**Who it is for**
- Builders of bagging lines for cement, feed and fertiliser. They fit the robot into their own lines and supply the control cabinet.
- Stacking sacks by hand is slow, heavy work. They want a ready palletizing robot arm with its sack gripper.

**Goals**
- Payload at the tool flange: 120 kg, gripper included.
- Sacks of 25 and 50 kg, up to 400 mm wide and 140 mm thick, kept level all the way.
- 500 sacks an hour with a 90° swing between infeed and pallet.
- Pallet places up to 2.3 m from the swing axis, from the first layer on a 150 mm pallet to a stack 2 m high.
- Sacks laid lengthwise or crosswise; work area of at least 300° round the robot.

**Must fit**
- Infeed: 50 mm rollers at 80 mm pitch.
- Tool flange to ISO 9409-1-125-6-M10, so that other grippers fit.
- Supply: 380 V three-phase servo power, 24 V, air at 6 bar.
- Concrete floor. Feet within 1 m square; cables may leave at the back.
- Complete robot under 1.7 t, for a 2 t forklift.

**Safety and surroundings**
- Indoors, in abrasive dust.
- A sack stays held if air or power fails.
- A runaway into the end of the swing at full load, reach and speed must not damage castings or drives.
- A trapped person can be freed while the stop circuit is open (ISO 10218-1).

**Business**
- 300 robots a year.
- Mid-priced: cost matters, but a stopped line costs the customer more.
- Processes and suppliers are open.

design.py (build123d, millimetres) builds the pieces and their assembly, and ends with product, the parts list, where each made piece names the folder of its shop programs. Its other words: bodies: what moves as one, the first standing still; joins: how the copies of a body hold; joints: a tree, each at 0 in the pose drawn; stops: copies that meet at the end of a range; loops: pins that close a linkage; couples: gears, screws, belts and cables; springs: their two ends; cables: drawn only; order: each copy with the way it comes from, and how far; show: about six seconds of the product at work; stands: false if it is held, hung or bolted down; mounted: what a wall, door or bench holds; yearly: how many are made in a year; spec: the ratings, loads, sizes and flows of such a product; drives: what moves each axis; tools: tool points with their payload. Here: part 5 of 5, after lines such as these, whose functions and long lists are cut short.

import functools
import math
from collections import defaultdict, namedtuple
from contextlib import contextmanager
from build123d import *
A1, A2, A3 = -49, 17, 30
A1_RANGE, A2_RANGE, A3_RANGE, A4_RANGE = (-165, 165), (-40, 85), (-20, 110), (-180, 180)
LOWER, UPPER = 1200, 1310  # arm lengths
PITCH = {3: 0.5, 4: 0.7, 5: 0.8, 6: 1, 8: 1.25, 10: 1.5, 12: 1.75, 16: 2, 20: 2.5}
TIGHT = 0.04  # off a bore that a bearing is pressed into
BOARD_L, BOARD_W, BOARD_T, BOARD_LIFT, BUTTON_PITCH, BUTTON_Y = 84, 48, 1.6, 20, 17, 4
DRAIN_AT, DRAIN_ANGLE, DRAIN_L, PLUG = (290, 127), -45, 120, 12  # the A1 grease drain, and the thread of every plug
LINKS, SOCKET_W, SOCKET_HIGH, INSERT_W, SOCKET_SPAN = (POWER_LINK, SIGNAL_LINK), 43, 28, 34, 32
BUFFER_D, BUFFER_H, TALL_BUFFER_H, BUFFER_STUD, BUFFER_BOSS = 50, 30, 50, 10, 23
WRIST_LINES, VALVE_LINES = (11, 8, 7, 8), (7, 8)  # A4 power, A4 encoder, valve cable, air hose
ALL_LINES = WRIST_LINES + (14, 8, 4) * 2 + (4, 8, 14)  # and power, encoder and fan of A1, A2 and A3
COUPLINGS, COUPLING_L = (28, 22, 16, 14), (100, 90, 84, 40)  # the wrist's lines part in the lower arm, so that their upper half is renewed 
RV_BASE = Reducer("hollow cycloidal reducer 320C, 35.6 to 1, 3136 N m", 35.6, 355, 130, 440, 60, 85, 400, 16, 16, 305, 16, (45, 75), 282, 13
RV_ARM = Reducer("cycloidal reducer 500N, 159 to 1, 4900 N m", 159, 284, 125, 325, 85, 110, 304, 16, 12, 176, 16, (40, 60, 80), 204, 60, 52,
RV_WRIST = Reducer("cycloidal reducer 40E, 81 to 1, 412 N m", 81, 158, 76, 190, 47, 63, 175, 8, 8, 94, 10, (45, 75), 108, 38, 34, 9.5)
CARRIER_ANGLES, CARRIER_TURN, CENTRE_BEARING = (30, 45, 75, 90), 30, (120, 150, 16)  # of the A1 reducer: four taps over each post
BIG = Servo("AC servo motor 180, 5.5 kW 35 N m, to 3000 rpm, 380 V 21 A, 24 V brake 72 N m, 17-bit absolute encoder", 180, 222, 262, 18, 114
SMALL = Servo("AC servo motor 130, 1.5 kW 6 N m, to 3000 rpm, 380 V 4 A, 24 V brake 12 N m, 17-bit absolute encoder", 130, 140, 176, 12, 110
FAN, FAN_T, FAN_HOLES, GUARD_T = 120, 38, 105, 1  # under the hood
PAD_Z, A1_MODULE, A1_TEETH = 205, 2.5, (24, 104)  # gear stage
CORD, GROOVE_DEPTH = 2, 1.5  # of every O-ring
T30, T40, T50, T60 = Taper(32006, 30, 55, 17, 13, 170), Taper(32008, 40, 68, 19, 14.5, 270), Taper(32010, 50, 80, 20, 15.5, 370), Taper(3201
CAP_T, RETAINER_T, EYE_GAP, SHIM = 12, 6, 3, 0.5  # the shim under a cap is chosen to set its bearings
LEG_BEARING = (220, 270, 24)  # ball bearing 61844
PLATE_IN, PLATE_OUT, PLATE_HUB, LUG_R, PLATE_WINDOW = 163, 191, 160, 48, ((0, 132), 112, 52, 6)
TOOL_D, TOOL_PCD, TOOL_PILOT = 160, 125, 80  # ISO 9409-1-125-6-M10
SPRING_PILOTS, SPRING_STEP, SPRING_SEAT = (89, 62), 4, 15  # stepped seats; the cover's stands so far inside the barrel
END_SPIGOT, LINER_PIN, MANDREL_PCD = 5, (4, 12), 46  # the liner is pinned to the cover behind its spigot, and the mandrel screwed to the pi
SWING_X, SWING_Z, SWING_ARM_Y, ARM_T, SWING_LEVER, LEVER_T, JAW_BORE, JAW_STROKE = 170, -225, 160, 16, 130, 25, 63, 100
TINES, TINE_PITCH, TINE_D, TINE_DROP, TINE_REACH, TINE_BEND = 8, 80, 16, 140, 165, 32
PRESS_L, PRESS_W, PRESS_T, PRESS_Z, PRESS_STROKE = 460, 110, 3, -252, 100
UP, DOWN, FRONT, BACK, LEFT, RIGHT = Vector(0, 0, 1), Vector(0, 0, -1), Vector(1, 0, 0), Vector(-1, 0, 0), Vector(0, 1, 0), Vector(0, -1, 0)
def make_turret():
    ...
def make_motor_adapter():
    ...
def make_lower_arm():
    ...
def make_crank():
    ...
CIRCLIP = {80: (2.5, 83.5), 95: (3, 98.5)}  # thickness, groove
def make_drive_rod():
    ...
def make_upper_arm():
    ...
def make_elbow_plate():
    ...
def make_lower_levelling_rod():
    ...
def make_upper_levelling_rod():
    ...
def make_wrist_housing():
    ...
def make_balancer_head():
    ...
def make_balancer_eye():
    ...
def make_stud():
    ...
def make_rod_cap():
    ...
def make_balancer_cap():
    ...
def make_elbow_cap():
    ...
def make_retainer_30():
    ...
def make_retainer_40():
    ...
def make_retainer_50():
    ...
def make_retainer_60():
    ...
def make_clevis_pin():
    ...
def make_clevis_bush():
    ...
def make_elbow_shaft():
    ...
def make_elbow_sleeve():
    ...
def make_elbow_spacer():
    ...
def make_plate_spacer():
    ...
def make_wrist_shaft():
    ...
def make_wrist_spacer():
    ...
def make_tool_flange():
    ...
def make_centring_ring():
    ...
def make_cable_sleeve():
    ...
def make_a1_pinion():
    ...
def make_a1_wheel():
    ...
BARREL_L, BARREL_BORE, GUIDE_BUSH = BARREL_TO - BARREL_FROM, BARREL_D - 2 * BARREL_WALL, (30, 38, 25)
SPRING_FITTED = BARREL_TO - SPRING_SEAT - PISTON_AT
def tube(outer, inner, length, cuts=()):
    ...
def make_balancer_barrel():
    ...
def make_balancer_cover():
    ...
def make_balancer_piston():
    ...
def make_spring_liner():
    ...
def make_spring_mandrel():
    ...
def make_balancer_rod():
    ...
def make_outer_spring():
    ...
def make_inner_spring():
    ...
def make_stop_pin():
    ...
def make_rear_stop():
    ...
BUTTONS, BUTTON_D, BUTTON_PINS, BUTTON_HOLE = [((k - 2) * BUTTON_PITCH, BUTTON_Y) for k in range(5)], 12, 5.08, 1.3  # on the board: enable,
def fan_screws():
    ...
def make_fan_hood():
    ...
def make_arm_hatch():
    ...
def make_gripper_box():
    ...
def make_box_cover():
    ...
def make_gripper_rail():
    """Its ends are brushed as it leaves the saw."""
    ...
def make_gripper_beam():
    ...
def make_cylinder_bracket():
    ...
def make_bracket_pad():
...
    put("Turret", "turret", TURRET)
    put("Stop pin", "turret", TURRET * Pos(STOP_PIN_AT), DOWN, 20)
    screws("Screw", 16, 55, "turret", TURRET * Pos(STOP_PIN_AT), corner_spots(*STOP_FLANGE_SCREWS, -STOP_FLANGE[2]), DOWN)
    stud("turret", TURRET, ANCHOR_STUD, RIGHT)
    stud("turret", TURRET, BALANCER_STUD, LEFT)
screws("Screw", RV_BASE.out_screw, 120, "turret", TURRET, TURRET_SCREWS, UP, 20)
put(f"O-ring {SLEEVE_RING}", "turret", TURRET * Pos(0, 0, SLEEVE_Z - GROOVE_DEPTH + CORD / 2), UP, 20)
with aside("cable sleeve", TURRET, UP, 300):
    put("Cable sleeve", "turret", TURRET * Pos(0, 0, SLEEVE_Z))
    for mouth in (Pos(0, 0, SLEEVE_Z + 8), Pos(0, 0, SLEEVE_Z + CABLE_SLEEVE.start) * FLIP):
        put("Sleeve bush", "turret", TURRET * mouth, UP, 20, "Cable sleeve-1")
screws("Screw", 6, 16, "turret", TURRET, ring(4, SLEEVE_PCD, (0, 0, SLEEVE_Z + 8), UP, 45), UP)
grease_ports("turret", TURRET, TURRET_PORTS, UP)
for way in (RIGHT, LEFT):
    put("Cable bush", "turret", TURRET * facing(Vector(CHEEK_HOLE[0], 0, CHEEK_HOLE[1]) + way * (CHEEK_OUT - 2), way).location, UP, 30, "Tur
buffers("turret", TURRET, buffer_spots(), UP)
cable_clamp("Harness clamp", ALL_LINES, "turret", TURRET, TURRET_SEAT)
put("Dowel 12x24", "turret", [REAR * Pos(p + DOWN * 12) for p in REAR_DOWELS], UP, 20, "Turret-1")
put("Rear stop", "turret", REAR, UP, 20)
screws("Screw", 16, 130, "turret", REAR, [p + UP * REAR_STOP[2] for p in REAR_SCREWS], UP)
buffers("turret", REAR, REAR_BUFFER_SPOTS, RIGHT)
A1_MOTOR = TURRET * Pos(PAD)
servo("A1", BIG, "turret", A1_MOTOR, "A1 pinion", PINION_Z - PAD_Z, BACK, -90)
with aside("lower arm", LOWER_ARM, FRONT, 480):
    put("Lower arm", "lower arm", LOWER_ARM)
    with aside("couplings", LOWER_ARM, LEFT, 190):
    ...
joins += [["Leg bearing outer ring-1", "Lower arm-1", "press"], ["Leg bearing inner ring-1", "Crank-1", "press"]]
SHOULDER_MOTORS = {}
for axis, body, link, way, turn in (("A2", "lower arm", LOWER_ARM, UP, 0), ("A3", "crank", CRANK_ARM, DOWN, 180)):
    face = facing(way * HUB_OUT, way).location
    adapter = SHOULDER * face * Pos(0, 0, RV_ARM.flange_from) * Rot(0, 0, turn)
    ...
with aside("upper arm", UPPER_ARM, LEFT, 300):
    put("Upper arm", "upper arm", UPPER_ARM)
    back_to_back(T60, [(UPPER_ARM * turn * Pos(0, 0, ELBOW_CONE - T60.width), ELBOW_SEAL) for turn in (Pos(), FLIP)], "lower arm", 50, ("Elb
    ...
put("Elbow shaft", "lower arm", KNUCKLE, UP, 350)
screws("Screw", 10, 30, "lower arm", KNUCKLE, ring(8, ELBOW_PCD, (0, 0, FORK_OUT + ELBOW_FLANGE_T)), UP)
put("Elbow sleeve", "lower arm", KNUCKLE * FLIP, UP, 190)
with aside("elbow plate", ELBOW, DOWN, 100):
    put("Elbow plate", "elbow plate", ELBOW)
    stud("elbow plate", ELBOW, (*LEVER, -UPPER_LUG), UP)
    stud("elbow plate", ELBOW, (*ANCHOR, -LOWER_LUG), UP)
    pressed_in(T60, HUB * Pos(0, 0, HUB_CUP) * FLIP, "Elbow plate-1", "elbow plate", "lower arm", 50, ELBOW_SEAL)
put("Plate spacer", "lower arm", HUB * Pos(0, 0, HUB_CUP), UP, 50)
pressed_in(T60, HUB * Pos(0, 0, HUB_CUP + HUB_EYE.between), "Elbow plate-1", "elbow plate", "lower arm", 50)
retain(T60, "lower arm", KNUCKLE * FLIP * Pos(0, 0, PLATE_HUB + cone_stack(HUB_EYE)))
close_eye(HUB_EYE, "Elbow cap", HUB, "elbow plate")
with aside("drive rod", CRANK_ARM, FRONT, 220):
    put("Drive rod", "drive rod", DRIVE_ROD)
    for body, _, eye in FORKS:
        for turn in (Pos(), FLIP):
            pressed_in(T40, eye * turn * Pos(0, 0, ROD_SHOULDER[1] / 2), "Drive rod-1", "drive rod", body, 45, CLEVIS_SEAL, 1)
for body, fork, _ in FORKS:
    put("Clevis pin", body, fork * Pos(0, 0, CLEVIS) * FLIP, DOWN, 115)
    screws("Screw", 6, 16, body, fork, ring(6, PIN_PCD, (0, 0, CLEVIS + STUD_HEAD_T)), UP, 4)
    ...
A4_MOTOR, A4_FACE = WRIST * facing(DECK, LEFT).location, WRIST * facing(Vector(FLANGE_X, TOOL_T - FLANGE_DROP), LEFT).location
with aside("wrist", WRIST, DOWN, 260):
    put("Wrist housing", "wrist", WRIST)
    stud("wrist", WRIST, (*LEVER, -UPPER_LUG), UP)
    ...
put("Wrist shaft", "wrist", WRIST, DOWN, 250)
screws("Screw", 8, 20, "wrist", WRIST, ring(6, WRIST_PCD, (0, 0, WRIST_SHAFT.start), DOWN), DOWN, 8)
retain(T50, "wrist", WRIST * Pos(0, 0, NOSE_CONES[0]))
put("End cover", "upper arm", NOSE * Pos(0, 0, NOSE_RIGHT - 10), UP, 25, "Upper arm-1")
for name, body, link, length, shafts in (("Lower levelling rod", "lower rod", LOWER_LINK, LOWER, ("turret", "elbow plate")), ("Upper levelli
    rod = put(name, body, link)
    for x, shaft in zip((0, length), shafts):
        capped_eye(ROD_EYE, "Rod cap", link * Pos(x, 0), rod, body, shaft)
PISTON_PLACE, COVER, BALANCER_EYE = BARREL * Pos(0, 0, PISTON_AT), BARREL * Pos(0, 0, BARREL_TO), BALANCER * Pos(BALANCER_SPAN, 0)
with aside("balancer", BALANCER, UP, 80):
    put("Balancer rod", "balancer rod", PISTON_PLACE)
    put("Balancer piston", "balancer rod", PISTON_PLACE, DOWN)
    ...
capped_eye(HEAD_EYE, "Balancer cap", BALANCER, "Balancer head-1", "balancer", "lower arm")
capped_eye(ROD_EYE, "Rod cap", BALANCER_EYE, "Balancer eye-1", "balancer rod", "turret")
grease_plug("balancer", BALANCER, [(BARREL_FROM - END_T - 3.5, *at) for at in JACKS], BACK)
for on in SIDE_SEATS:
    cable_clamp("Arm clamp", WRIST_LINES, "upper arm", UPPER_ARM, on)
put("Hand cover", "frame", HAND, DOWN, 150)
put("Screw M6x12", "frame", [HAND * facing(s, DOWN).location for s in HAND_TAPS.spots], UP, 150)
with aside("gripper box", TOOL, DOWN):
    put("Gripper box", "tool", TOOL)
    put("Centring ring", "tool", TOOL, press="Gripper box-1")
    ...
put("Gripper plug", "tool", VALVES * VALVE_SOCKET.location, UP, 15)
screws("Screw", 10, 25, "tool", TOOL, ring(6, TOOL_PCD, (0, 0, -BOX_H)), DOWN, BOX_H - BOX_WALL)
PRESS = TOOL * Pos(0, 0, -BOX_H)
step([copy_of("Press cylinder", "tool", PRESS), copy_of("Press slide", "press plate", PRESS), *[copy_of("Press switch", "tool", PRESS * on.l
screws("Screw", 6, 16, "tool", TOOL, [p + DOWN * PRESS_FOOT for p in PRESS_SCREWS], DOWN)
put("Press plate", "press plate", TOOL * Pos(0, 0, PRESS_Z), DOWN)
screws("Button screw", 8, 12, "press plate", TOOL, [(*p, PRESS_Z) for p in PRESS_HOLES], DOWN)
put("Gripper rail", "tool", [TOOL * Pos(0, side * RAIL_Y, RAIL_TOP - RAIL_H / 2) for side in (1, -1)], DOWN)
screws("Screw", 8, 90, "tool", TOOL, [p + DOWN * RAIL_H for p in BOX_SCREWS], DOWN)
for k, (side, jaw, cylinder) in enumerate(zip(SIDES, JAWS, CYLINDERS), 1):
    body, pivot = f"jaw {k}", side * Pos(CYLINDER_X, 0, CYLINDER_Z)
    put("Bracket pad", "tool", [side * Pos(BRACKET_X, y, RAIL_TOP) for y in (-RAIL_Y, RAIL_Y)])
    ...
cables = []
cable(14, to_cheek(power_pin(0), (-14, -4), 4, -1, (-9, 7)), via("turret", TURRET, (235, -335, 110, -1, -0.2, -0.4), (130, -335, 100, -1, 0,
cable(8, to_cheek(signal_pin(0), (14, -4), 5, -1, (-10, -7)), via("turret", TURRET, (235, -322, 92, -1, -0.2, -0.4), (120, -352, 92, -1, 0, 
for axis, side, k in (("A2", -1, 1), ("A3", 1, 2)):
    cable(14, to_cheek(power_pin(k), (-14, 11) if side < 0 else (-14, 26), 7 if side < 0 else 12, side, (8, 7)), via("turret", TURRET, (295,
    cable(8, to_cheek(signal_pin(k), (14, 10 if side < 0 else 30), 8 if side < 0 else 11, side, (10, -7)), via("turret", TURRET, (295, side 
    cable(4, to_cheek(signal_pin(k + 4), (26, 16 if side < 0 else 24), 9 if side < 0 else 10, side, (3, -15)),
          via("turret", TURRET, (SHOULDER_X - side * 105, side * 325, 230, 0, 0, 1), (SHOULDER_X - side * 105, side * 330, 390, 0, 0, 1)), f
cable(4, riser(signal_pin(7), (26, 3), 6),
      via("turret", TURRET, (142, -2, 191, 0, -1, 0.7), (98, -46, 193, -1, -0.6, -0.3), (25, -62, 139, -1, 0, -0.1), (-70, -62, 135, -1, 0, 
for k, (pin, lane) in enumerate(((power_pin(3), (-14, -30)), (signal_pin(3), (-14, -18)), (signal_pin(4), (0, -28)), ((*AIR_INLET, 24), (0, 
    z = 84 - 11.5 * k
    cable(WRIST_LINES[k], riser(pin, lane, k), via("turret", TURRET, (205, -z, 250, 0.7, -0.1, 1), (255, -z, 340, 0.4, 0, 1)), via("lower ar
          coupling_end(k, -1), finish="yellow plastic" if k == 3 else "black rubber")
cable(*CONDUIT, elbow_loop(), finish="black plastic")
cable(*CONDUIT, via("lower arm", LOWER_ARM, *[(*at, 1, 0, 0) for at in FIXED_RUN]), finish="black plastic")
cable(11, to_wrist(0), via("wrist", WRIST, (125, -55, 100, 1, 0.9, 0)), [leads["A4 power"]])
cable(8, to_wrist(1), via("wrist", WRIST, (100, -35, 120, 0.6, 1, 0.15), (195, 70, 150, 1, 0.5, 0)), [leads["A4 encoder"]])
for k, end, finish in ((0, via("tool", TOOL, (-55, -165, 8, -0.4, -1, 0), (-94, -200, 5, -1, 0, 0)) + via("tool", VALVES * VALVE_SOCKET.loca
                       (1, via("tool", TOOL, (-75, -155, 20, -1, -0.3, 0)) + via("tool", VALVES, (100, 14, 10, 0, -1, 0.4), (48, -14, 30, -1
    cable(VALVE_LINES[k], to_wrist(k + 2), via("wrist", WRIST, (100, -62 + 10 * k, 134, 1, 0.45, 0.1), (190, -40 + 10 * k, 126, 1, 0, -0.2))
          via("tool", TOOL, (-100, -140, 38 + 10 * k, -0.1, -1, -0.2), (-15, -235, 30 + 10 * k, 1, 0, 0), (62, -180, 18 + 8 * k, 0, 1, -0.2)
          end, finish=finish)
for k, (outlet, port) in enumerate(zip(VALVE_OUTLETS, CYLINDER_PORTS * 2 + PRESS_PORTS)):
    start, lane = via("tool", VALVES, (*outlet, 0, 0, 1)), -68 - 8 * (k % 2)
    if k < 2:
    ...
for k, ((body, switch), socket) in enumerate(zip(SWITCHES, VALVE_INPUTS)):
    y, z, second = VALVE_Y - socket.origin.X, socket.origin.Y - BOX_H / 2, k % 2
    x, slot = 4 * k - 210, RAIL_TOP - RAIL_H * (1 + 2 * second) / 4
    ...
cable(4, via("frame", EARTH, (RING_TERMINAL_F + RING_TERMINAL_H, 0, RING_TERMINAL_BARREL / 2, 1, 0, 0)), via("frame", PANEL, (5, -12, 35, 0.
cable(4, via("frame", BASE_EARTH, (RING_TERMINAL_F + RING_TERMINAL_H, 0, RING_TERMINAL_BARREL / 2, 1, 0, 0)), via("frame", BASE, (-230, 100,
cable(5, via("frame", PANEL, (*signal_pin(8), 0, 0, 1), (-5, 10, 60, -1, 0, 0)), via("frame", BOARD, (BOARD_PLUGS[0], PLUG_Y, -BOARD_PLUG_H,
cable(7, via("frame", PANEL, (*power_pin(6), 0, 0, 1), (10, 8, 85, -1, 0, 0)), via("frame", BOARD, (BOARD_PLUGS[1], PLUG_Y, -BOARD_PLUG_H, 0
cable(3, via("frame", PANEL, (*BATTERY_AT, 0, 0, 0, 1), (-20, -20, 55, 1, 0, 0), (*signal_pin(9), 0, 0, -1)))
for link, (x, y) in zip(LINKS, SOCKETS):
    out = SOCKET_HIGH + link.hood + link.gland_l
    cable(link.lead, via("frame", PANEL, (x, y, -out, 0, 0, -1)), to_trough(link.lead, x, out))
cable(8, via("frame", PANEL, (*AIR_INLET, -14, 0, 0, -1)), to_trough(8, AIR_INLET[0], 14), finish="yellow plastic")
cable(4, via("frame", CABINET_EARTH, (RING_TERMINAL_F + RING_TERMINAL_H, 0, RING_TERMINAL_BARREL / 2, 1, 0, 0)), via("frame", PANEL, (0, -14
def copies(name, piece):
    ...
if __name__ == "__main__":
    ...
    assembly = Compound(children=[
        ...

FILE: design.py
        *copies("Base reducer carrier", make_reducer_carrier(RV_BASE)),  # Base reducer carrier
        *copies("Base reducer O-ring", make_reducer_o_ring(RV_BASE)),  # Base reducer O-ring
        *copies("Base reducer bearing", make_main_bearing(RV_BASE)),  # Base reducer bearing
        *copies("Base reducer disc", make_cycloid_disc(RV_BASE)),  # Base reducer disc
        *copies("Base reducer crankshaft", make_reducer_crankshaft(RV_BASE)),  # Base reducer crankshaft
        *copies("O-ring 282", make_o_ring(282)),  # O-ring 282
        *copies("Base reducer centre gear", make_centre_gear()),  # Base reducer centre gear
        *copies("Base reducer centre bearing", make_ball_bearing(*CENTRE_BEARING)),  # Base reducer centre bearing
        *copies("A1 wheel", make_a1_wheel()),  # A1 wheel
        *copies("Turret", make_turret()),  # Turret
        *copies("Stop pin", make_stop_pin()),  # Stop pin
        *copies("Stud", make_stud()),  # Stud
        *copies("O-ring 102", make_o_ring(102)),  # O-ring 102
        *copies("Cable sleeve", make_cable_sleeve()),  # Cable sleeve
        *copies("Sleeve bush", make_sleeve_bush()),  # Sleeve bush
        *copies("Grease nipple", make_grease_nipple()),  # Grease nipple
        *copies("Cable bush", make_cable_bush()),  # Cable bush
        *copies("Buffer", make_buffer(BUFFER_H)),  # Buffer
        *copies("Tall buffer", make_buffer(TALL_BUFFER_H)),  # Tall buffer
        *copies("Rear stop", make_rear_stop()),  # Rear stop
        *copies("Main motor frame", make_motor_frame(BIG)),  # Main motor frame
        *copies("Main motor stator", make_motor_stator(BIG)),  # Main motor stator
        *copies("Main motor brake", make_motor_brake(BIG)),  # Main motor brake
        *copies("Main motor encoder", make_motor_encoder(BIG)),  # Main motor encoder
        *copies("Main motor rotor", make_motor_rotor(BIG)),  # Main motor rotor
        *copies("Main motor bearing", make_motor_bearing(BIG)),  # Main motor bearing
        *copies("O-ring 125", make_o_ring(125)),  # O-ring 125
        *copies("Key 10x8", make_key(BIG.key, *motor_key(BIG)[:2])),  # Key 10x8
        *copies("A1 pinion", make_a1_pinion()),  # A1 pinion
        *copies("Pinion bearing outer ring", make_pinion_bearing_outer_ring()),  # Pinion bearing outer ring
        *copies("Pinion bearing inner ring", make_pinion_bearing_inner_ring()),  # Pinion bearing inner ring
        *copies("Fan hood", make_fan_hood()),  # Fan hood
        *copies("Fan", make_fan()),  # Fan
        *copies("Finger guard", make_finger_guard()),  # Finger guard
        *copies("Angled power plug", make_plug(POWER_PLUG, True)),  # Angled power plug
        *copies("Encoder plug", make_plug(SIGNAL_PLUG, False)),  # Encoder plug
        *copies("Lower arm", make_lower_arm()),  # Lower arm
        *copies("Crank", make_crank()),  # Crank
        *copies("Leg bearing outer ring", make_outer_ring(LEG_BEARING, 15)),  # Leg bearing outer ring
        *copies("Leg bearing inner ring", make_inner_ring(LEG_BEARING, 15, 24)),  # Leg bearing inner ring
        *copies("Arm reducer case", make_reducer_case(RV_ARM)),  # Arm reducer case
        *copies("Arm reducer seal", make_reducer_seal(RV_ARM)),  # Arm reducer seal
        *copies("Arm reducer carrier", make_reducer_carrier(RV_ARM)),  # Arm reducer carrier
        *copies("Arm reducer O-ring", make_reducer_o_ring(RV_ARM)),  # Arm reducer O-ring
        *copies("Arm reducer bearing", make_main_bearing(RV_ARM)),  # Arm reducer bearing
        *copies("Arm reducer disc", make_cycloid_disc(RV_ARM)),  # Arm reducer disc
        *copies("Arm reducer crankshaft", make_reducer_crankshaft(RV_ARM)),  # Arm reducer crankshaft
        *copies("O-ring 204", make_o_ring(204)),  # O-ring 204
        *copies("Motor adapter", make_motor_adapter()),  # Motor adapter
        *copies("Arm input gear", make_input_gear(RV_ARM, BIG)),  # Arm input gear
        *copies("Power plug", make_plug(POWER_PLUG, False)),  # Power plug
        *copies("Upper arm", make_upper_arm()),  # Upper arm
        *copies("Circlip 95", make_circlip(95)),  # Circlip 95
        *copies("Cup 32012", make_cup(T60)),  # Cup 32012
        *copies("Cone 32012", make_cone(T60)),  # Cone 32012
        *copies("Seal 70x95x10", make_shaft_seal(70, 95, 10)),  # Seal 70x95x10
        *copies("Elbow spacer", make_elbow_spacer()),  # Elbow spacer
        *copies("Circlip 80", make_circlip(80)),  # Circlip 80
        *copies("Cup 32010", make_cup(T50)),  # Cup 32010
        *copies("Cone 32010", make_cone(T50)),  # Cone 32010
        *copies("Wrist spacer", make_wrist_spacer()),  # Wrist spacer
        *copies("Seal 60x80x8", make_shaft_seal(60, 80, 8)),  # Seal 60x80x8
        *copies("Arm hatch", make_arm_hatch()),  # Arm hatch
        *copies("Elbow shaft", make_elbow_shaft()),  # Elbow shaft
        *copies("Elbow sleeve", make_elbow_sleeve()),  # Elbow sleeve
        *copies("Elbow plate", make_elbow_plate()),  # Elbow plate
        *copies("Plate spacer", make_plate_spacer()),  # Plate spacer
        *copies("Retainer 60", make_retainer_60()),  # Retainer 60
        *copies("Elbow cap", make_elbow_cap()),  # Elbow cap
        *copies("Drive rod", make_drive_rod()),  # Drive rod
        *copies("Cup 32008", make_cup(T40)),  # Cup 32008
        *copies("Cone 32008", make_cone(T40)),  # Cone 32008
        *copies("Seal 50x68x8", make_shaft_seal(50, 68, 8)),  # Seal 50x68x8
        *copies("Clevis pin", make_clevis_pin()),  # Clevis pin
        *copies("Clevis bush", make_clevis_bush()),  # Clevis bush
        *copies("Shim 40", make_shim(40)),  # Shim 40
        *copies("Wrist housing", make_wrist_housing()),  # Wrist housing
        *copies("Tool flange", make_tool_flange()),  # Tool flange
        *copies("Wrist reducer case", make_reducer_case(RV_WRIST)),  # Wrist reducer case
        *copies("Wrist reducer seal", make_reducer_seal(RV_WRIST)),  # Wrist reducer seal
        *copies("Wrist reducer carrier", make_reducer_carrier(RV_WRIST)),  # Wrist reducer carrier
        *copies("Wrist reducer O-ring", make_reducer_o_ring(RV_WRIST)),  # Wrist reducer O-ring
        *copies("Wrist reducer bearing", make_main_bearing(RV_WRIST)),  # Wrist reducer bearing
        *copies("Wrist reducer disc", make_cycloid_disc(RV_WRIST)),  # Wrist reducer disc
        *copies("Wrist reducer crankshaft", make_reducer_crankshaft(RV_WRIST)),  # Wrist reducer crankshaft
        *copies("O-ring 108", make_o_ring(108)),  # O-ring 108
        *copies("Wrist motor frame", make_motor_frame(SMALL)),  # Wrist motor frame
        *copies("Wrist motor stator", make_motor_stator(SMALL)),  # Wrist motor stator
        *copies("Wrist motor brake", make_motor_brake(SMALL)),  # Wrist motor brake
        *copies("Wrist motor encoder", make_motor_encoder(SMALL)),  # Wrist motor encoder
        *copies("Wrist motor rotor", make_motor_rotor(SMALL)),  # Wrist motor rotor
        *copies("Wrist motor bearing", make_motor_bearing(SMALL)),  # Wrist motor bearing
        *copies("O-ring 115", make_o_ring(115)),  # O-ring 115
        *copies("Key 6x6", make_key(SMALL.key, *motor_key(SMALL)[:2])),  # Key 6x6
        *copies("Wrist input gear", make_input_gear(RV_WRIST, SMALL)),  # Wrist input gear
        *copies("Wrist shaft", make_wrist_shaft()),  # Wrist shaft
        *copies("Retainer 50", make_retainer_50()),  # Retainer 50
        *copies("End cover", make_end_cover()),  # End cover
        *copies("Lower levelling rod", make_lower_levelling_rod()),  # Lower levelling rod
        *copies("Seal 35x47x7", make_shaft_seal(35, 47, 7)),  # Seal 35x47x7
        *copies("Cup 32006", make_cup(T30)),  # Cup 32006
        *copies("Cone 32006", make_cone(T30)),  # Cone 32006
        *copies("Shim 55", make_shim(55)),  # Shim 55
        *copies("Retainer 30", make_retainer_30()),  # Retainer 30
        *copies("Rod cap", make_rod_cap()),  # Rod cap
        *copies("Upper levelling rod", make_upper_levelling_rod()),  # Upper levelling rod
        *copies("Balancer rod", make_balancer_rod()),  # Balancer rod
        *copies("Balancer piston", make_balancer_piston()),  # Balancer piston
        *copies("Guide band", make_guide_band()),  # Guide band
        *copies("Spring mandrel", make_spring_mandrel()),  # Spring mandrel
        *copies("Spring liner", make_spring_liner()),  # Spring liner
        *copies("Wiper", make_wiper()),  # Wiper
        *copies("Breather", make_breather()),  # Breather
        *copies("Inner spring", make_inner_spring()),  # Inner spring
        *copies("Outer spring", make_outer_spring()),  # Outer spring
        *copies("Balancer cover", make_balancer_cover()),  # Balancer cover
        *copies("Dowel 4x12", make_dowel(*LINER_PIN)),  # Dowel 4x12
        *copies("Guide bush", tube(GUIDE_BUSH[1] + TIGHT, GUIDE_BUSH[0] + 0.05, GUIDE_BUSH[2])),  # Guide bush
        *copies("Balancer barrel", make_balancer_barrel()),  # Balancer barrel
        *copies("Balancer head", make_balancer_head()),  # Balancer head
        *copies("Stud bolt M16x60", make_threaded_rod(16, 60)),  # Stud bolt M16x60
        *copies("Balancer eye", make_balancer_eye()),  # Balancer eye
        *copies("Seal 45x62x8", make_shaft_seal(45, 62, 8)),  # Seal 45x62x8
        *copies("Shim 68", make_shim(68)),  # Shim 68
        *copies("Retainer 40", make_retainer_40()),  # Retainer 40
        *copies("Balancer cap", make_balancer_cap()),  # Balancer cap
        *copies("Gripper box", make_gripper_box()),  # Gripper box
        *copies("Box cover", make_box_cover()),  # Box cover
        *copies("Centring ring", make_centring_ring()),  # Centring ring
        *copies("Dowel 10x16", make_dowel(10, 16)),  # Dowel 10x16
        *copies("Valve block", make_valve_block()),  # Valve block
        *copies("Gripper plug", make_small_plug(12)),  # Gripper plug
        *copies("Switch plug", make_small_plug(8)),  # Switch plug
        *copies("Press switch", make_reed_switch()),  # Press switch
        *copies("Jaw switch", make_reed_switch()),  # Jaw switch
        *copies("Press cylinder", make_press_cylinder()),  # Press cylinder
        *copies("Press slide", make_press_slide()),  # Press slide
        *copies("Press plate", make_press_plate()),  # Press plate
        *copies("Gripper rail", make_gripper_rail()),  # Gripper rail

        *copies("Cylinder bracket", make_cylinder_bracket()),  # Cylinder bracket
        *copies("Bracket pad", make_bracket_pad()),  # Bracket pad
        *copies("Pivot bracket", make_pivot_bracket()),  # Pivot bracket
        *copies("Swing shaft", make_swing_shaft()),  # Swing shaft
        *copies("Key 8x7", make_key(SWING_KEY, 7, SWING_KEY_L)),  # Key 8x7
        *copies("Lever key", make_key(SWING_KEY, 7, LEVER_KEY_L)),  # Lever key
        *copies("Swing lever", make_swing_lever()),  # Swing lever
        *copies("Swing bearing outer ring", tube(SWING_BEARING[1], 32.1, SWING_BEARING[2])),  # Swing bearing outer ring
        *copies("Swing bearing inner ring", tube(32, SWING_BEARING[0], SWING_BEARING[2])),  # Swing bearing inner ring
        *copies("Bearing block", make_bearing_block()),  # Bearing block
        *copies("Swing arm", make_swing_arm()),  # Swing arm
        *copies("Tine bar", make_tine_bar()),  # Tine bar
        *copies("Tine", make_tine()),  # Tine
        *copies("Thin nut M16", make_nut(16, 24, 8)),  # Thin nut M16
        *copies("Gripper beam", make_gripper_beam()),  # Gripper beam
        *copies("Jaw cylinder", make_jaw_cylinder()),  # Jaw cylinder
        *copies("Jaw piston", make_jaw_piston()),  # Jaw piston
        *copies("Shoulder screw", make_shoulder_screw()),  # Shoulder screw
        *copies("Bolt M10x20", make_bolt(10, 20)),  # Bolt M10x20
        *copies("Bolt M12x25", make_bolt(12, 25)),  # Bolt M12x25
        *copies("Button screw M3x8", make_button_screw(3, 8)),  # Button screw M3x8
        *copies("Button screw M4x6", make_button_screw(4, 6)),  # Button screw M4x6
        *copies("Button screw M4x8", make_button_screw(4, 8)),  # Button screw M4x8
        *copies("Button screw M5x10", make_button_screw(5, 10)),  # Button screw M5x10
        *copies("Button screw M8x12", make_button_screw(8, 12)),  # Button screw M8x12
        *copies("Countersunk screw M4x35", make_countersunk_screw(4, 35)),  # Countersunk screw M4x35
        *copies("Screw M4x8", make_cap_screw(4, 8)),  # Screw M4x8
        *copies("Screw M5x16", make_cap_screw(5, 16)),  # Screw M5x16
        *copies("Screw M5x45", make_cap_screw(5, 45)),  # Screw M5x45
        *copies("Screw M6x8", make_cap_screw(6, 8)),  # Screw M6x8
        *copies("Screw M6x12", make_cap_screw(6, 12)),  # Screw M6x12
        *copies("Screw M6x16", make_cap_screw(6, 16)),  # Screw M6x16
        *copies("Screw M6x30", make_cap_screw(6, 30)),  # Screw M6x30
        *copies("Screw M8x20", make_cap_screw(8, 20)),  # Screw M8x20
        *copies("Screw M8x25", make_cap_screw(8, 25)),  # Screw M8x25
        *copies("Screw M8x30", make_cap_screw(8, 30)),  # Screw M8x30
        *copies("Screw M8x40", make_cap_screw(8, 40)),  # Screw M8x40
        *copies("Screw M8x50", make_cap_screw(8, 50)),  # Screw M8x50
        *copies("Screw M8x90", make_cap_screw(8, 90)),  # Screw M8x90
        *copies("Screw M8x100", make_cap_screw(8, 100)),  # Screw M8x100
        *copies("Screw M8x110", make_cap_screw(8, 110)),  # Screw M8x110
        *copies("Screw M10x25", make_cap_screw(10, 25)),  # Screw M10x25
        *copies("Screw M10x30", make_cap_screw(10, 30)),  # Screw M10x30
        *copies("Screw M10x50", make_cap_screw(10, 50)),  # Screw M10x50
        *copies("Screw M10x80", make_cap_screw(10, 80)),  # Screw M10x80
        *copies("Screw M12x30", make_cap_screw(12, 30)),  # Screw M12x30
        *copies("Screw M12x70", make_cap_screw(12, 70)),  # Screw M12x70
        *copies("Screw M16x45", make_cap_screw(16, 45)),  # Screw M16x45
        *copies("Screw M16x55", make_cap_screw(16, 55)),  # Screw M16x55
        *copies("Screw M16x120", make_cap_screw(16, 120)),  # Screw M16x120
        *copies("Screw M16x130", make_cap_screw(16, 130)),  # Screw M16x130
        *copies("Screw M16x140", make_cap_screw(16, 140)),  # Screw M16x140
        *copies("Screw M20x55", make_cap_screw(20, 55)),  # Screw M20x55
        *copies("Set screw M6x12", make_set_screw(6, 12)),  # Set screw M6x12
    ])

# ==== The product
YELLOW, BLUE, RED, DARK, GREY_PAINT = "#f7d308 paint", "#1b2a55 paint", "#d8141c paint", "#26272a paint", "#7a7f85 paint"
BLACKENED, GROUND, ZINC_STEEL, BRIGHT = "blackened steel", "ground steel", "zinc steel", "aluminium"
MADE = (
    ("mild steel S235", BLUE, "Pedestal foot, Pedestal leg, Pedestal rail, Pedestal top, Cable trough"),
    ("ductile iron", YELLOW, "Base, Turret, Motor adapter, Lower arm, Crank, Drive rod, Elbow plate, Lower levelling rod, Upper levelling rod"),
    ("aluminium A356", YELLOW, "Upper arm, Wrist housing"),  # heat-treated to T6 by the foundry
    ("ductile iron", DARK, "Balancer head, Balancer eye"),
    ("structural steel S355", DARK, "Balancer barrel"),
    ("acetal (POM)", "white plastic", "Spring liner, Spring mandrel, Loop guide"),
    ("alloy steel 42CrMo4", BLACKENED, "Stud, Clevis pin, Elbow shaft, Wrist shaft"),
    ("steel C45", BLACKENED, "Rod cap, Balancer cap, Elbow cap, Retainer 30, Retainer 40, Retainer 50, Retainer 60, Clevis bush, Elbow sleeve, Elbow spacer, Wrist spacer, Tool flange, Centring ring, "
                             "Plate spacer, Balancer cover, Cable sleeve"),
    ("ductile iron", BLACKENED, "Balancer piston"),
    ("alloy steel 42CrMo4", GROUND, "A1 pinion, A1 wheel"),
    ("steel C45", "chrome", "Balancer rod"),
    ("spring steel", BLACKENED, "Outer spring, Inner spring"),
    ("mild steel S235", YELLOW, "Crush cup, Rear stop"),
    ("structural steel S355", YELLOW, "Stop block"),
    ("alloy steel 42CrMo4", ZINC_STEEL, "Stop pin"),
    ("steel DC01", BLUE, "Hand cover"),
    ("steel DC01", YELLOW, "Connector panel, Arm hatch"),
    ("steel DC01", RED, "Fan hood"),
    ("FR4", "green plastic", "Brake board"),
    ("aluminium 6061-T6", BRIGHT, "Gripper box, Gripper beam, Cylinder bracket, Bracket pad, Bearing block, Tine bar"),
    ("aluminium 6063-T6", BRIGHT, "Gripper rail"),
    ("aluminium 5052-H32", BRIGHT, "Press plate, Box cover"),
    ("steel C45", ZINC_STEEL, "Swing shaft"),
    ("structural steel S355", RED, "Swing arm, Swing lever"),
    ("stainless steel 304", "stainless steel", "Tine"),
)
STANDARD = {"Screw": "ISO4762", "Button screw": "ISO7380", "Countersunk screw": "ISO10642", "Set screw": "ISO4026", "Bolt": "ISO4017", "Stud bolt": "ROD", "Thin nut": "ISO4035", "Washer": "ISO7089", "Dowel": "ISO2338"}


def thread(d, start, way, length, male=False, pitch=None):
    start = Vector(start)
    return {"male": male, "d": d, "pitch": pitch or PITCH[d], "from": list(start), "to": list(start + way * length)}


def bought(name, material, finish, grams, *threads):
    return {"bought": name, "material": material, "finish": finish, "grams": round(grams, 1), **({"threads": list(threads)} if threads else {})}


pieces = {name: {"folder": name.lower().replace(" ", "_"), "material": material, "finish": finish} for material, finish, names in MADE for name in names.split(", ")}
pieces["Tine"]["threads"] = [thread(TINE_D, (0, TINE_TOP, 0), RIGHT, TINE_THREAD, True)]
for name in places:
    kind, _, size = name.rpartition(" ")
    if kind in STANDARD:
        pieces[name] = {"bought": f"{STANDARD[kind]} {size}", "finish": BLACKENED if kind in ("Screw", "Bolt", "Set screw") and size not in ("M6x16", "M6x30", "M16x45") else ZINC_STEEL}
    elif kind == "O-ring":
        pieces[name] = {"bought": f"ORING {size}x{CORD}"}
    elif kind == "Seal":
        pieces[name] = bought(f"rotary shaft seal {size.replace('x', ' x ')}, type A, nbr", "rubber NBR", "black rubber", 0.45 * int(size.split("x")[1]))
    elif kind == "Shim":
        pieces[name] = bought(f"shim ring DIN 988 {SHIM_BORE[int(size)]} x {size} x {SHIM}", "steel DC01", GROUND, 0.06 * int(size))
    elif kind == "Circlip":
        thick, groove = CIRCLIP[int(size)]
        pieces[name] = bought(f"bore circlip DIN 472 {size} x {thick}, groove {groove} x {thick + 0.15:g}", "spring steel", BLACKENED, 0.0015 * thick * int(size) ** 2)
for b in (T30, T40, T50, T60):
    for part, share in (("Cup", 0.35), ("Cone", 0.65)):
        pieces[f"{part} {b.name}"] = bought(f"taper roller bearing {b.name}, {b.bore} x {b.od} x {b.width}", "bearing steel 100Cr6", GROUND, share * b.grams)
for size, unit in (("Base", RV_BASE), ("Arm", RV_ARM), ("Wrist", RV_WRIST)):
    for part, share in (("case", 0.3), ("seal", 0.002), ("O-ring", 0.0001), ("carrier", 0.38), ("bearing", 0.025), ("disc", 0.08), ("crankshaft", 0.024)):
        taps = [thread(unit.out_screw, p, UP, 25) for p in CARRIER_TAPS if part == "carrier" and unit is RV_BASE]
        pieces[f"{size} reducer {part}"] = bought(unit.name, *(("rubber NBR", "black rubber") if part in ("seal", "O-ring") else ("hardened steel", DARK if part in ("case", "carrier") else GROUND)), share * unit.kg * 1000, *taps)
    if unit is not RV_BASE:
        pieces[f"{size} input gear"] = bought(unit.name, "hardened steel", GROUND, 24 * unit.kg)
for size, motor in (("Main", BIG), ("Wrist", SMALL)):
    screw, length, grip = shaft_screw(motor)
    taps = {"frame": [thread(d, foot + RIGHT * SOCKET_H, LEFT, 12, True, 1.5) for foot, d in sockets(motor)] + [thread(5, p, -way, 12) for p, way in hood_taps() if motor is BIG],
            "rotor": [thread(screw, (0, 0, -motor.shaft_l), UP, length - grip + 6)]}
    for part, share, material, finish in (("frame", 0.37, "aluminium", GREY_PAINT), ("stator", 0.3, "electrical steel and copper", "copper"), ("rotor", 0.2, "steel and magnets", GROUND),
                                          ("brake", 0.095, "steel", ZINC_STEEL), ("encoder", 0.007, "plastic", "black plastic"), ("bearing", 0.014, "bearing steel 100Cr6", GROUND)):
        pieces[f"{size} motor {part}"] = bought(motor.name, material, finish, share * motor.kg * 1000, *taps.get(part, ()))
    pieces[f"Key {motor.key}x{motor_key(motor)[0]}"] = bought("parallel key DIN 6885 A {} x {} x {}".format(motor.key, *motor_key(motor)), "steel C45", GROUND, 0.0075 * motor.key * math.prod(motor_key(motor)[:2]))
for name, what, d in (("Power plug", "straight motor plug, 8 poles, 500 V 40 A", POWER_PLUG), ("Angled power plug", "angled motor plug, 8 poles, 500 V 40 A", POWER_PLUG), ("Encoder plug", "encoder plug, 12 poles", SIGNAL_PLUG)):
    pieces[name] = bought(what, "aluminium", "light grey paint", 4 * d, thread(d, (0, 0, 0), UP, 10, pitch=1.5))
for name, link in zip(("Base", "Signal"), LINKS):
    for part, share in (("socket", 0.42), ("plug", 0.58)):
        pieces[f"{name} {part}"] = bought(f"rectangular connector set, bulkhead housing with locking levers and hood, {link.name}", "aluminium", "light grey paint", share * link.grams)
JAW_CYLINDER = "round air cylinder 63 x 100 with rod clevis, fittings, reed switches and rear end lock that holds 2100 N, pulls 1680 N at 6 bar"
PRESS_CYLINDER = "guided air cylinder 32 x 100 with fittings and reed switches, 480 N at 6 bar"
pieces.update({
    "Base reducer centre gear": bought(RV_BASE.name, "hardened steel", GROUND, 3000, *[thread(8, p, UP, CENTRE_FLANGE_T) for p in CENTRE_TAPS]),
    "Leg bearing outer ring": bought("sealed ball bearing 61844, 220 x 270 x 24", "bearing steel 100Cr6", GROUND, 780),
    "Leg bearing inner ring": bought("sealed ball bearing 61844, 220 x 270 x 24", "bearing steel 100Cr6", GROUND, 1450),
    "Swing bearing outer ring": {"bought": "BEARING 6005"}, "Swing bearing inner ring": {"bought": "BEARING 6005"}, "Union nut": {"bought": "ISO4035 M16x1"},
    "Base reducer centre bearing": bought(RV_BASE.name, "hardened steel", GROUND, 540),
    "Pinion bearing outer ring": {"bought": "BEARING 6210"}, "Pinion bearing inner ring": {"bought": "BEARING 6210"},
    "Screw plug": bought("taper screw plug DIN 906 M12", "zinc steel", ZINC_STEEL, 6, thread(PLUG, (0, 0, 0), DOWN, 10, True)),
    "Guide band": bought("piston guide band 9.7 x 2.5, PTFE with bronze, cut to length", "PTFE", "bronze", 28),
    "Wiper": bought("press-in rod wiper 30 x 40 x 7/10, nbr", "rubber NBR", "black rubber", 12),
    "Breather": bought("sintered bronze breather filter M6", "sintered bronze", "bronze", 4, thread(6, (0, 0, 0), DOWN, 5.5, True)),
    "Release button": bought("sealed push button 12 mm, IP67, momentary, flush head, 5 A 36 V, with board pins", "stainless steel", "stainless steel", 9, thread(BUTTON_D, (0, 0, 0), DOWN, 14, True, 0.75)),
    "Button nut": bought("panel nut M12 x 0.75", "brass", "nickel", 1.2, thread(BUTTON_D, (0, 0, 0), UP, 2.5, pitch=0.75)),
    "Release notice": bought("engraved sign 132 x 16 x 1, two 6.6 mm holes: Let a forklift or hoist carry the arm before you free A2 or A3", "aluminium", "white paint", 5.5),
    "Sleeve bush": bought("push-in rubber edge bush for a 90 mm bore", "rubber EPDM", "black rubber", 16),
    "End cover": bought("sealing end cover 80 x 10", "rubber NBR", "black rubber", 45),
    "Guide bush": bought("sintered bronze bush 30 x 38 x 25", "sintered bronze", "bronze", 72),
    "Key 8x7": bought("parallel key DIN 6885 A 8 x 7 x 25", "steel C45", GROUND, 10),
    "Lever key": bought("parallel key DIN 6885 A 8 x 7 x 36", "steel C45", GROUND, 15),
    "Eye bolt": bought("eye bolt DIN580 M16, 700 kg, steel C15E, zinc-plated", "forged steel C15E", ZINC_STEEL, 273, thread(16, (0, 0, 0), DOWN, 27, True)),
    "Grease nipple": bought("straight lubricating nipple M6", "zinc steel", ZINC_STEEL, 3, thread(6, (0, 0, 0), DOWN, 5.5, True)),
    **{name: bought(f"polyurethane stop buffer {BUFFER_D} x {height}, 90 Shore A, on a steel plate with M10 stud", "TPU", "black rubber", 40 + 2.3 * height, thread(BUFFER_STUD, (0, 0, 0), DOWN, 10, True))
       for name, height in (("Buffer", BUFFER_H), ("Tall buffer", TALL_BUFFER_H))},
    "Shoulder screw": bought("shoulder screw ISO 7379 12 x 40, M10", "alloy steel", BLACKENED, 59, thread(10, (0, 0, -FORK - CHEEK), DOWN, 16, True)),
    "Standoff": bought("hexagon standoff M3 x 20", "brass", "brass", 3.2, thread(3, (0, 0, 0), UP, BOARD_LIFT)),
    "Fan": bought("axial fan 120 x 120 x 38, 24 V 7 W, with M4 inserts", "PBT", "black plastic", 305, *[thread(4, (*p, z), UP, 5) for p in fan_screws() for z in (0, FAN_T - 5)]),
    "Finger guard": bought("stamped finger guard 120 x 120", "zinc steel", ZINC_STEEL, 65),
    "Lock washer": bought("serrated lock washer DIN 6798 A 6.4", "spring steel", ZINC_STEEL, 0.35),
    "Earth tag": bought("crimp ring terminal M6, yellow, 4-6 mm2", "copper, tinned", "tin", 1.9),
    "Earth tag sleeve": bought("crimp ring terminal M6, yellow, 4-6 mm2", "pvc", "yellow plastic", 0.2),
    "Earth stud": {"bought": "ISO4762 M6x20", "finish": ZINC_STEEL}, "Earth screw": {"bought": "ISO4762 M6x12", "finish": ZINC_STEEL}, "Earth nut": {"bought": "ISO4032 M6", "finish": ZINC_STEEL},
    "Cable bush": bought("push-in rubber grommet for a 60 mm hole, 60 x 55", "rubber EPDM", "black rubber", 19),
    "Power coupling": bought("in-line motor connector pair M23 with cable grips, 8 poles, 630 V 30 A", "zinc", "nickel", 210),
    "Encoder coupling": bought("in-line encoder connector pair M17 with cable grips, 12 poles", "zinc", "nickel", 110),
    "Signal coupling": bought("in-line connector pair M12, moulded, 12 poles, 30 V 1.5 A", "TPU", "black plastic", 24),
    "Hose coupling": bought("straight push-in union for 8 mm tube, 10 bar", "PBT", "black plastic", 7),
    "Gripper plug": bought("moulded plug M12, 12 poles, 30 V 1.5 A", "TPU", "black plastic", 10, thread(12, (0, 0, 1), UP, SMALL_SOCKET_H - 1, pitch=1)),
    "Switch plug": bought("moulded plug M8, 3 poles, 60 V 3 A", "TPU", "black plastic", 4, thread(8, (0, 0, 1), UP, SMALL_SOCKET_H - 1, pitch=1)),
    "Air union": bought("bulkhead push-in union for 8 mm tube, 10 bar", "brass", "nickel", 32, thread(16, (0, 0, 0), DOWN, 24, True, 1)),
    "Battery box": bought("encoder battery box with 3.6 V lithium cell and protection diode", "ABS", "black plastic", 45),
    **{name: bought(f"cushioned cable clamp for {len(lines)} lines, steel saddle with EPDM insert", "zinc steel", DARK, 0.9 * sum(lines))
       for name, lines in (("Harness clamp", ALL_LINES), ("Arm clamp", WRIST_LINES), ("Hose clamp", VALVE_LINES), ("Coupling clamp", COUPLINGS))},
    "Conduit clamp": bought("ribbed saddle clamp for 28 mm corrugated conduit", "PA6", "black plastic", 12),
    "Jaw cylinder": bought(JAW_CYLINDER, "aluminium", "white paint", 1050),
    "Jaw piston": bought(JAW_CYLINDER, "stainless steel", "stainless steel", 1100, thread(10, (0, FORK / 2, CYLINDER_PINS), LEFT, CHEEK)),
    "Jaw switch": bought(JAW_CYLINDER, "PBT", "black plastic", 2), "Press switch": bought(PRESS_CYLINDER, "PBT", "black plastic", 2),
    "Pivot bracket": bought("pivot bracket for a 63 mm round cylinder", "aluminium", BRIGHT, 145, thread(10, (0, FORK / 2, 0), LEFT, CHEEK)),
    "Press cylinder": bought(PRESS_CYLINDER, "aluminium", BRIGHT, 1900),
    "Press slide": bought(PRESS_CYLINDER, "steel", "stainless steel", 1100, *[thread(8, (*p, PRESS_END), UP, 14) for p in PRESS_HOLES]),
    "Valve block": bought("valve terminal with inlet check valve, two double-solenoid 5/2 valves, six M8 inputs and a 12-pole M12 socket, 24 V 2.5 W, 8 bar", "aluminium", BRIGHT, 850,
                          *[thread(d, on.origin, on.z_dir, SMALL_SOCKET_H, True, 1) for d, on in [(12, VALVE_SOCKET)] + [(8, on) for on in VALVE_INPUTS]]),
})


def hinge(name, on, moves, frame, way=DOWN, span=None, now=0, **more):
    """span: the range on the robot's own scale, on which the joint stands at now."""
    return {"name": name, "type": "hinge", "on": on, "moves": moves, "at": spot(frame), "axis": heading(frame, way), **({"range": [v - now for v in span]} if span else {}), **more}


def slide(name, on, moves, frame, way, span):
    return {"name": name, "type": "slide", "on": on, "moves": moves, "at": spot(frame), "axis": heading(frame, way), "range": list(span)}


def pin(a, b, frame):
    return {"between": [a, b], "at": spot(frame), "axis": heading(frame, UP)}


def geared(follows, drive, ratio, pair, unit=True):
    return {"follows": follows, "drive": drive, "ratio": ratio, "between": pair, **({"unit": True} if unit else {})}


def drive(joint, stator, rotor, rated, peak, speed, brake=True):
    return {"joint": joint, "by": [stator, rotor], "rated": rated, "peak": peak, "speed": speed, "brake": brake}


product = {
    "name": "Four-axis sack palletizing robot",
    "yearly": 300,
    "pieces": pieces,
    "bodies": dict(bodies),
    "joins": joins,
    "joints": [
        hinge("A1", "frame", "turret", TURRET, UP, A1_RANGE, A1),
        hinge("A2", "turret", "lower arm", SHOULDER, DOWN, A2_RANGE, A2, after={"A3": -10}),
        hinge("A3", "turret", "crank", SHOULDER, DOWN, A3_RANGE, A3, after={"A2": 30}),
        hinge("elbow", "lower arm", "upper arm", ELBOW),
        hinge("wrist pivot", "upper arm", "wrist", WRIST),
        hinge("A4", "wrist", "tool", TOOL, UP, A4_RANGE, A4),
        hinge("crank pin", "crank", "drive rod", DRIVE_ROD),
        hinge("plate pivot", "lower arm", "elbow plate", ELBOW * Pos(0, 0, -PLATE_HUB)),
        hinge("anchor pin", "turret", "lower rod", LOWER_LINK, UP),
        hinge("lever pin", "elbow plate", "upper rod", UPPER_LINK, UP),
        hinge("balancer pivot", "lower arm", "balancer", BALANCER),
        slide("balancer stroke", "balancer", "balancer rod", COVER, UP, (-20, 255)),
        hinge("A1 wheel", "turret", "A1 wheel", TURRET, UP),
        hinge("A1 rotor", "turret", "A1 rotor", A1_MOTOR, UP),
        *[hinge(f"{axis} rotor", "turret", f"{axis} rotor", at, way) for (axis, at), way in zip(SHOULDER_MOTORS.items(), (DOWN, UP))],
        hinge("A4 rotor", "wrist", "A4 rotor", A4_MOTOR, UP),
        *[joint for k, (jaw, cylinder) in enumerate(zip(JAWS, CYLINDERS), 1) for joint in (
            hinge(f"jaw {k}", "tool", f"jaw {k}", jaw, UP), hinge(f"cylinder pivot {k}", "tool", f"cylinder {k}", cylinder, LEFT),
            slide(f"jaw stroke {k}", f"cylinder {k}", f"piston {k}", cylinder, UP, (0, JAW_STROKE)))],
        slide("press", "tool", "press plate", PRESS, DOWN, (0, PRESS_STROKE)),
    ],
    "loops": [pin("drive rod", "upper arm", DRIVE_ROD * Pos(LOWER, 0)), pin("lower rod", "elbow plate", LOWER_LINK * Pos(LOWER, 0)), pin("upper rod", "wrist", UPPER_LINK * Pos(UPPER, 0)),
              pin("balancer rod", "turret", BALANCER_EYE), *[pin(f"piston {k}", f"jaw {k}", jaw * Pos(LEVER_TIP)) for k, jaw in enumerate(JAWS, 1)]],
    "couples": [geared("A1 wheel", "A1", RV_BASE.ratio - 1, ["Base reducer centre gear-1", "Base reducer crankshaft-1"]),  # one turn less, as seen from the turret
                geared("A1 rotor", "A1 wheel", -A1_TEETH[1] / A1_TEETH[0], ["A1 pinion-1", "A1 wheel-1"], False),
                geared("A2 rotor", "A2", RV_ARM.ratio, ["Arm input gear-1", "Arm reducer crankshaft-1"]),
                geared("A3 rotor", "A3", RV_ARM.ratio, ["Arm input gear-2", "Arm reducer crankshaft-4"]),
                geared("A4 rotor", "A4", RV_WRIST.ratio, ["Wrist input gear-1", "Wrist reducer crankshaft-1"])],
    "stops": [{"joint": joint, "at": at, "between": pair} for joint, stroke, pair in (
        ("jaw stroke 1", JAW_STROKE, ["Jaw piston-1", "Jaw cylinder-1"]), ("jaw stroke 2", JAW_STROKE, ["Jaw piston-2", "Jaw cylinder-2"]), ("press", PRESS_STROKE, ["Press slide-1", "Press cylinder-1"]))
        for at in (0, stroke)],
    # Both springs lie between the piston and the barrel's cover, and are squeezed as the rod is pulled out.
    "springs": [{"copy": f"{name} spring-1", "from": ["balancer rod", spot(PISTON_PLACE, (0, 0, z))], "to": ["balancer", spot(PISTON_PLACE, (0, 0, SPRING_FITTED - z))]}
                for name, z in (("Outer", 0), ("Inner", SPRING_STEP))],
    # A1 and A4 are rated by their reducers. A2 and A3: 35 N m x 159 x 0.85 = 4730, and 67 N m at the 40 A limit. The balancer takes up to 2450 N m off A2.
    "drives": [*[drive(f"A{k}", f"Main motor stator-{k}", f"Main motor rotor-{k}", *rating) for k, rating in ((1, (3100, 7800, 115)), (2, (4500, 9000, 110)), (3, (4500, 9000, 110)))],
               drive("A4", "Wrist motor stator-1", "Wrist motor rotor-1", 400, 1000, 220),
               # Air shuts each jaw with 200 N m, and the end lock adds 250. A 63 kg sack at full reach and speed asks up to 163.
               *[drive(f"jaw stroke {k}", f"Jaw cylinder-{k}", f"Jaw piston-{k}", 1680, 1680, 330, False) for k in (1, 2)],
               drive("press", "Press cylinder-1", "Press slide-1", 480, 480, 300, False)],
    "tools": [{"on": "Tool flange-1", "at": spot(TOOL), "payload_kg": 120}],  # gripper and sack together

    # Electrics. The cabinet holds the isolator and fuses, and is left out. Its stop buttons and the gate of the fence round the robot take the torque off all four drives and cut the brake rail.
    #   380 V three-phase from four servo drives: A1 to A3 21 A, limited to 40 A, on 4 x 4 mm2; A4 4 A, 12 A peak, on 4 x 1.5 mm2; through the power connector's twelve 40 A contacts.
    #   Earth from the cabinet, by a lead of its own and by the power connector's frame, to the stud on the panel and to the screw on the base's bare boss, on through the unpainted pads to the pedestal, and on the fourth core to each motor's frame.
    #   Brake rail, 24 V 6 A: the drives switch four brakes of 1 A, each on a pair in its motor cable, through the power connector's eight 16 A contacts. The brake board's lead joins them there.
    #   Release rail, 24 V 6 A, battery-backed and ahead of the stop circuit, through the signal connector to the fused brake board: it frees a brake only while the enable button
    #   and that axis' button are both held. The board's 33 V suppressors let the brakes close in 50 ms.
    #   The drives of A2 and A3 short their motors' windings by normally closed relays whenever the stop circuit or a power failure takes their torque off, through at most 1 ohm a phase with the winding: an arm whose brake is freed sinks slowly.
    #   24 V 2 A through the signal connector to three fans of 0.3 A, on leads of their own.
    #   5 V from each drive to its encoder, with the data pair, through the signal connector; 3.6 V from the battery box keeps the turn counts.
    #   24 V outputs and inputs of the controller, on one 12-core cable to the gripper's plug on the valve block: plus, return, four solenoids of 0.1 A and six inputs.
    #   Each reed switch reaches its input by a two-core lead with an M8 plug. The A4 cables, this cable and the air hose part at the couplings in the lower arm.
    #   6 bar air through the union and an 8 mm hose to the valve block; its valves keep their place without power and its check valve the air, so the jaws stay shut; without air their end locks hold them.
    "cables": cables,
    "order": benches[0],
    "show": [{"move": {"jaw stroke 1": JAW_STROKE, "jaw stroke 2": JAW_STROKE, "A1": 50, "A4": -50, "A2": 25, "A3": 5}, "seconds": 1.2},
             {"move": {"A2": 43, "A3": 15}, "seconds": 0.6},
             {"move": {"jaw stroke 1": 0, "jaw stroke 2": 0, "press": 50}, "seconds": 0.5},
             {"move": {"A2": 0, "A3": -15}, "seconds": 0.8},
             {"move": {"A1": -70, "A4": 110}, "seconds": 1},
             {"move": {"A2": 35, "A3": 40}, "seconds": 0.7},
             {"move": {"jaw stroke 1": JAW_STROKE, "jaw stroke 2": JAW_STROKE, "press": 0}, "seconds": 0.4},
             {"move": {"A1": 0, "A2": 0, "A3": 0, "A4": 0, "jaw stroke 1": 0, "jaw stroke 2": 0}, "seconds": 1.2}],
    "stands": False,
    "mounted": [f"Pedestal foot-{k}" for k in range(1, 5)],  # by eight M20 floor anchors
    # The mass is an estimate: 1,020 kg of arm, 300 of pedestal and 50 of gripper.
    "spec": {"grams": 1370000, "volts": 380, "mates": [["Tool flange-1", f"PCD {TOOL_PCD}"]]},
}
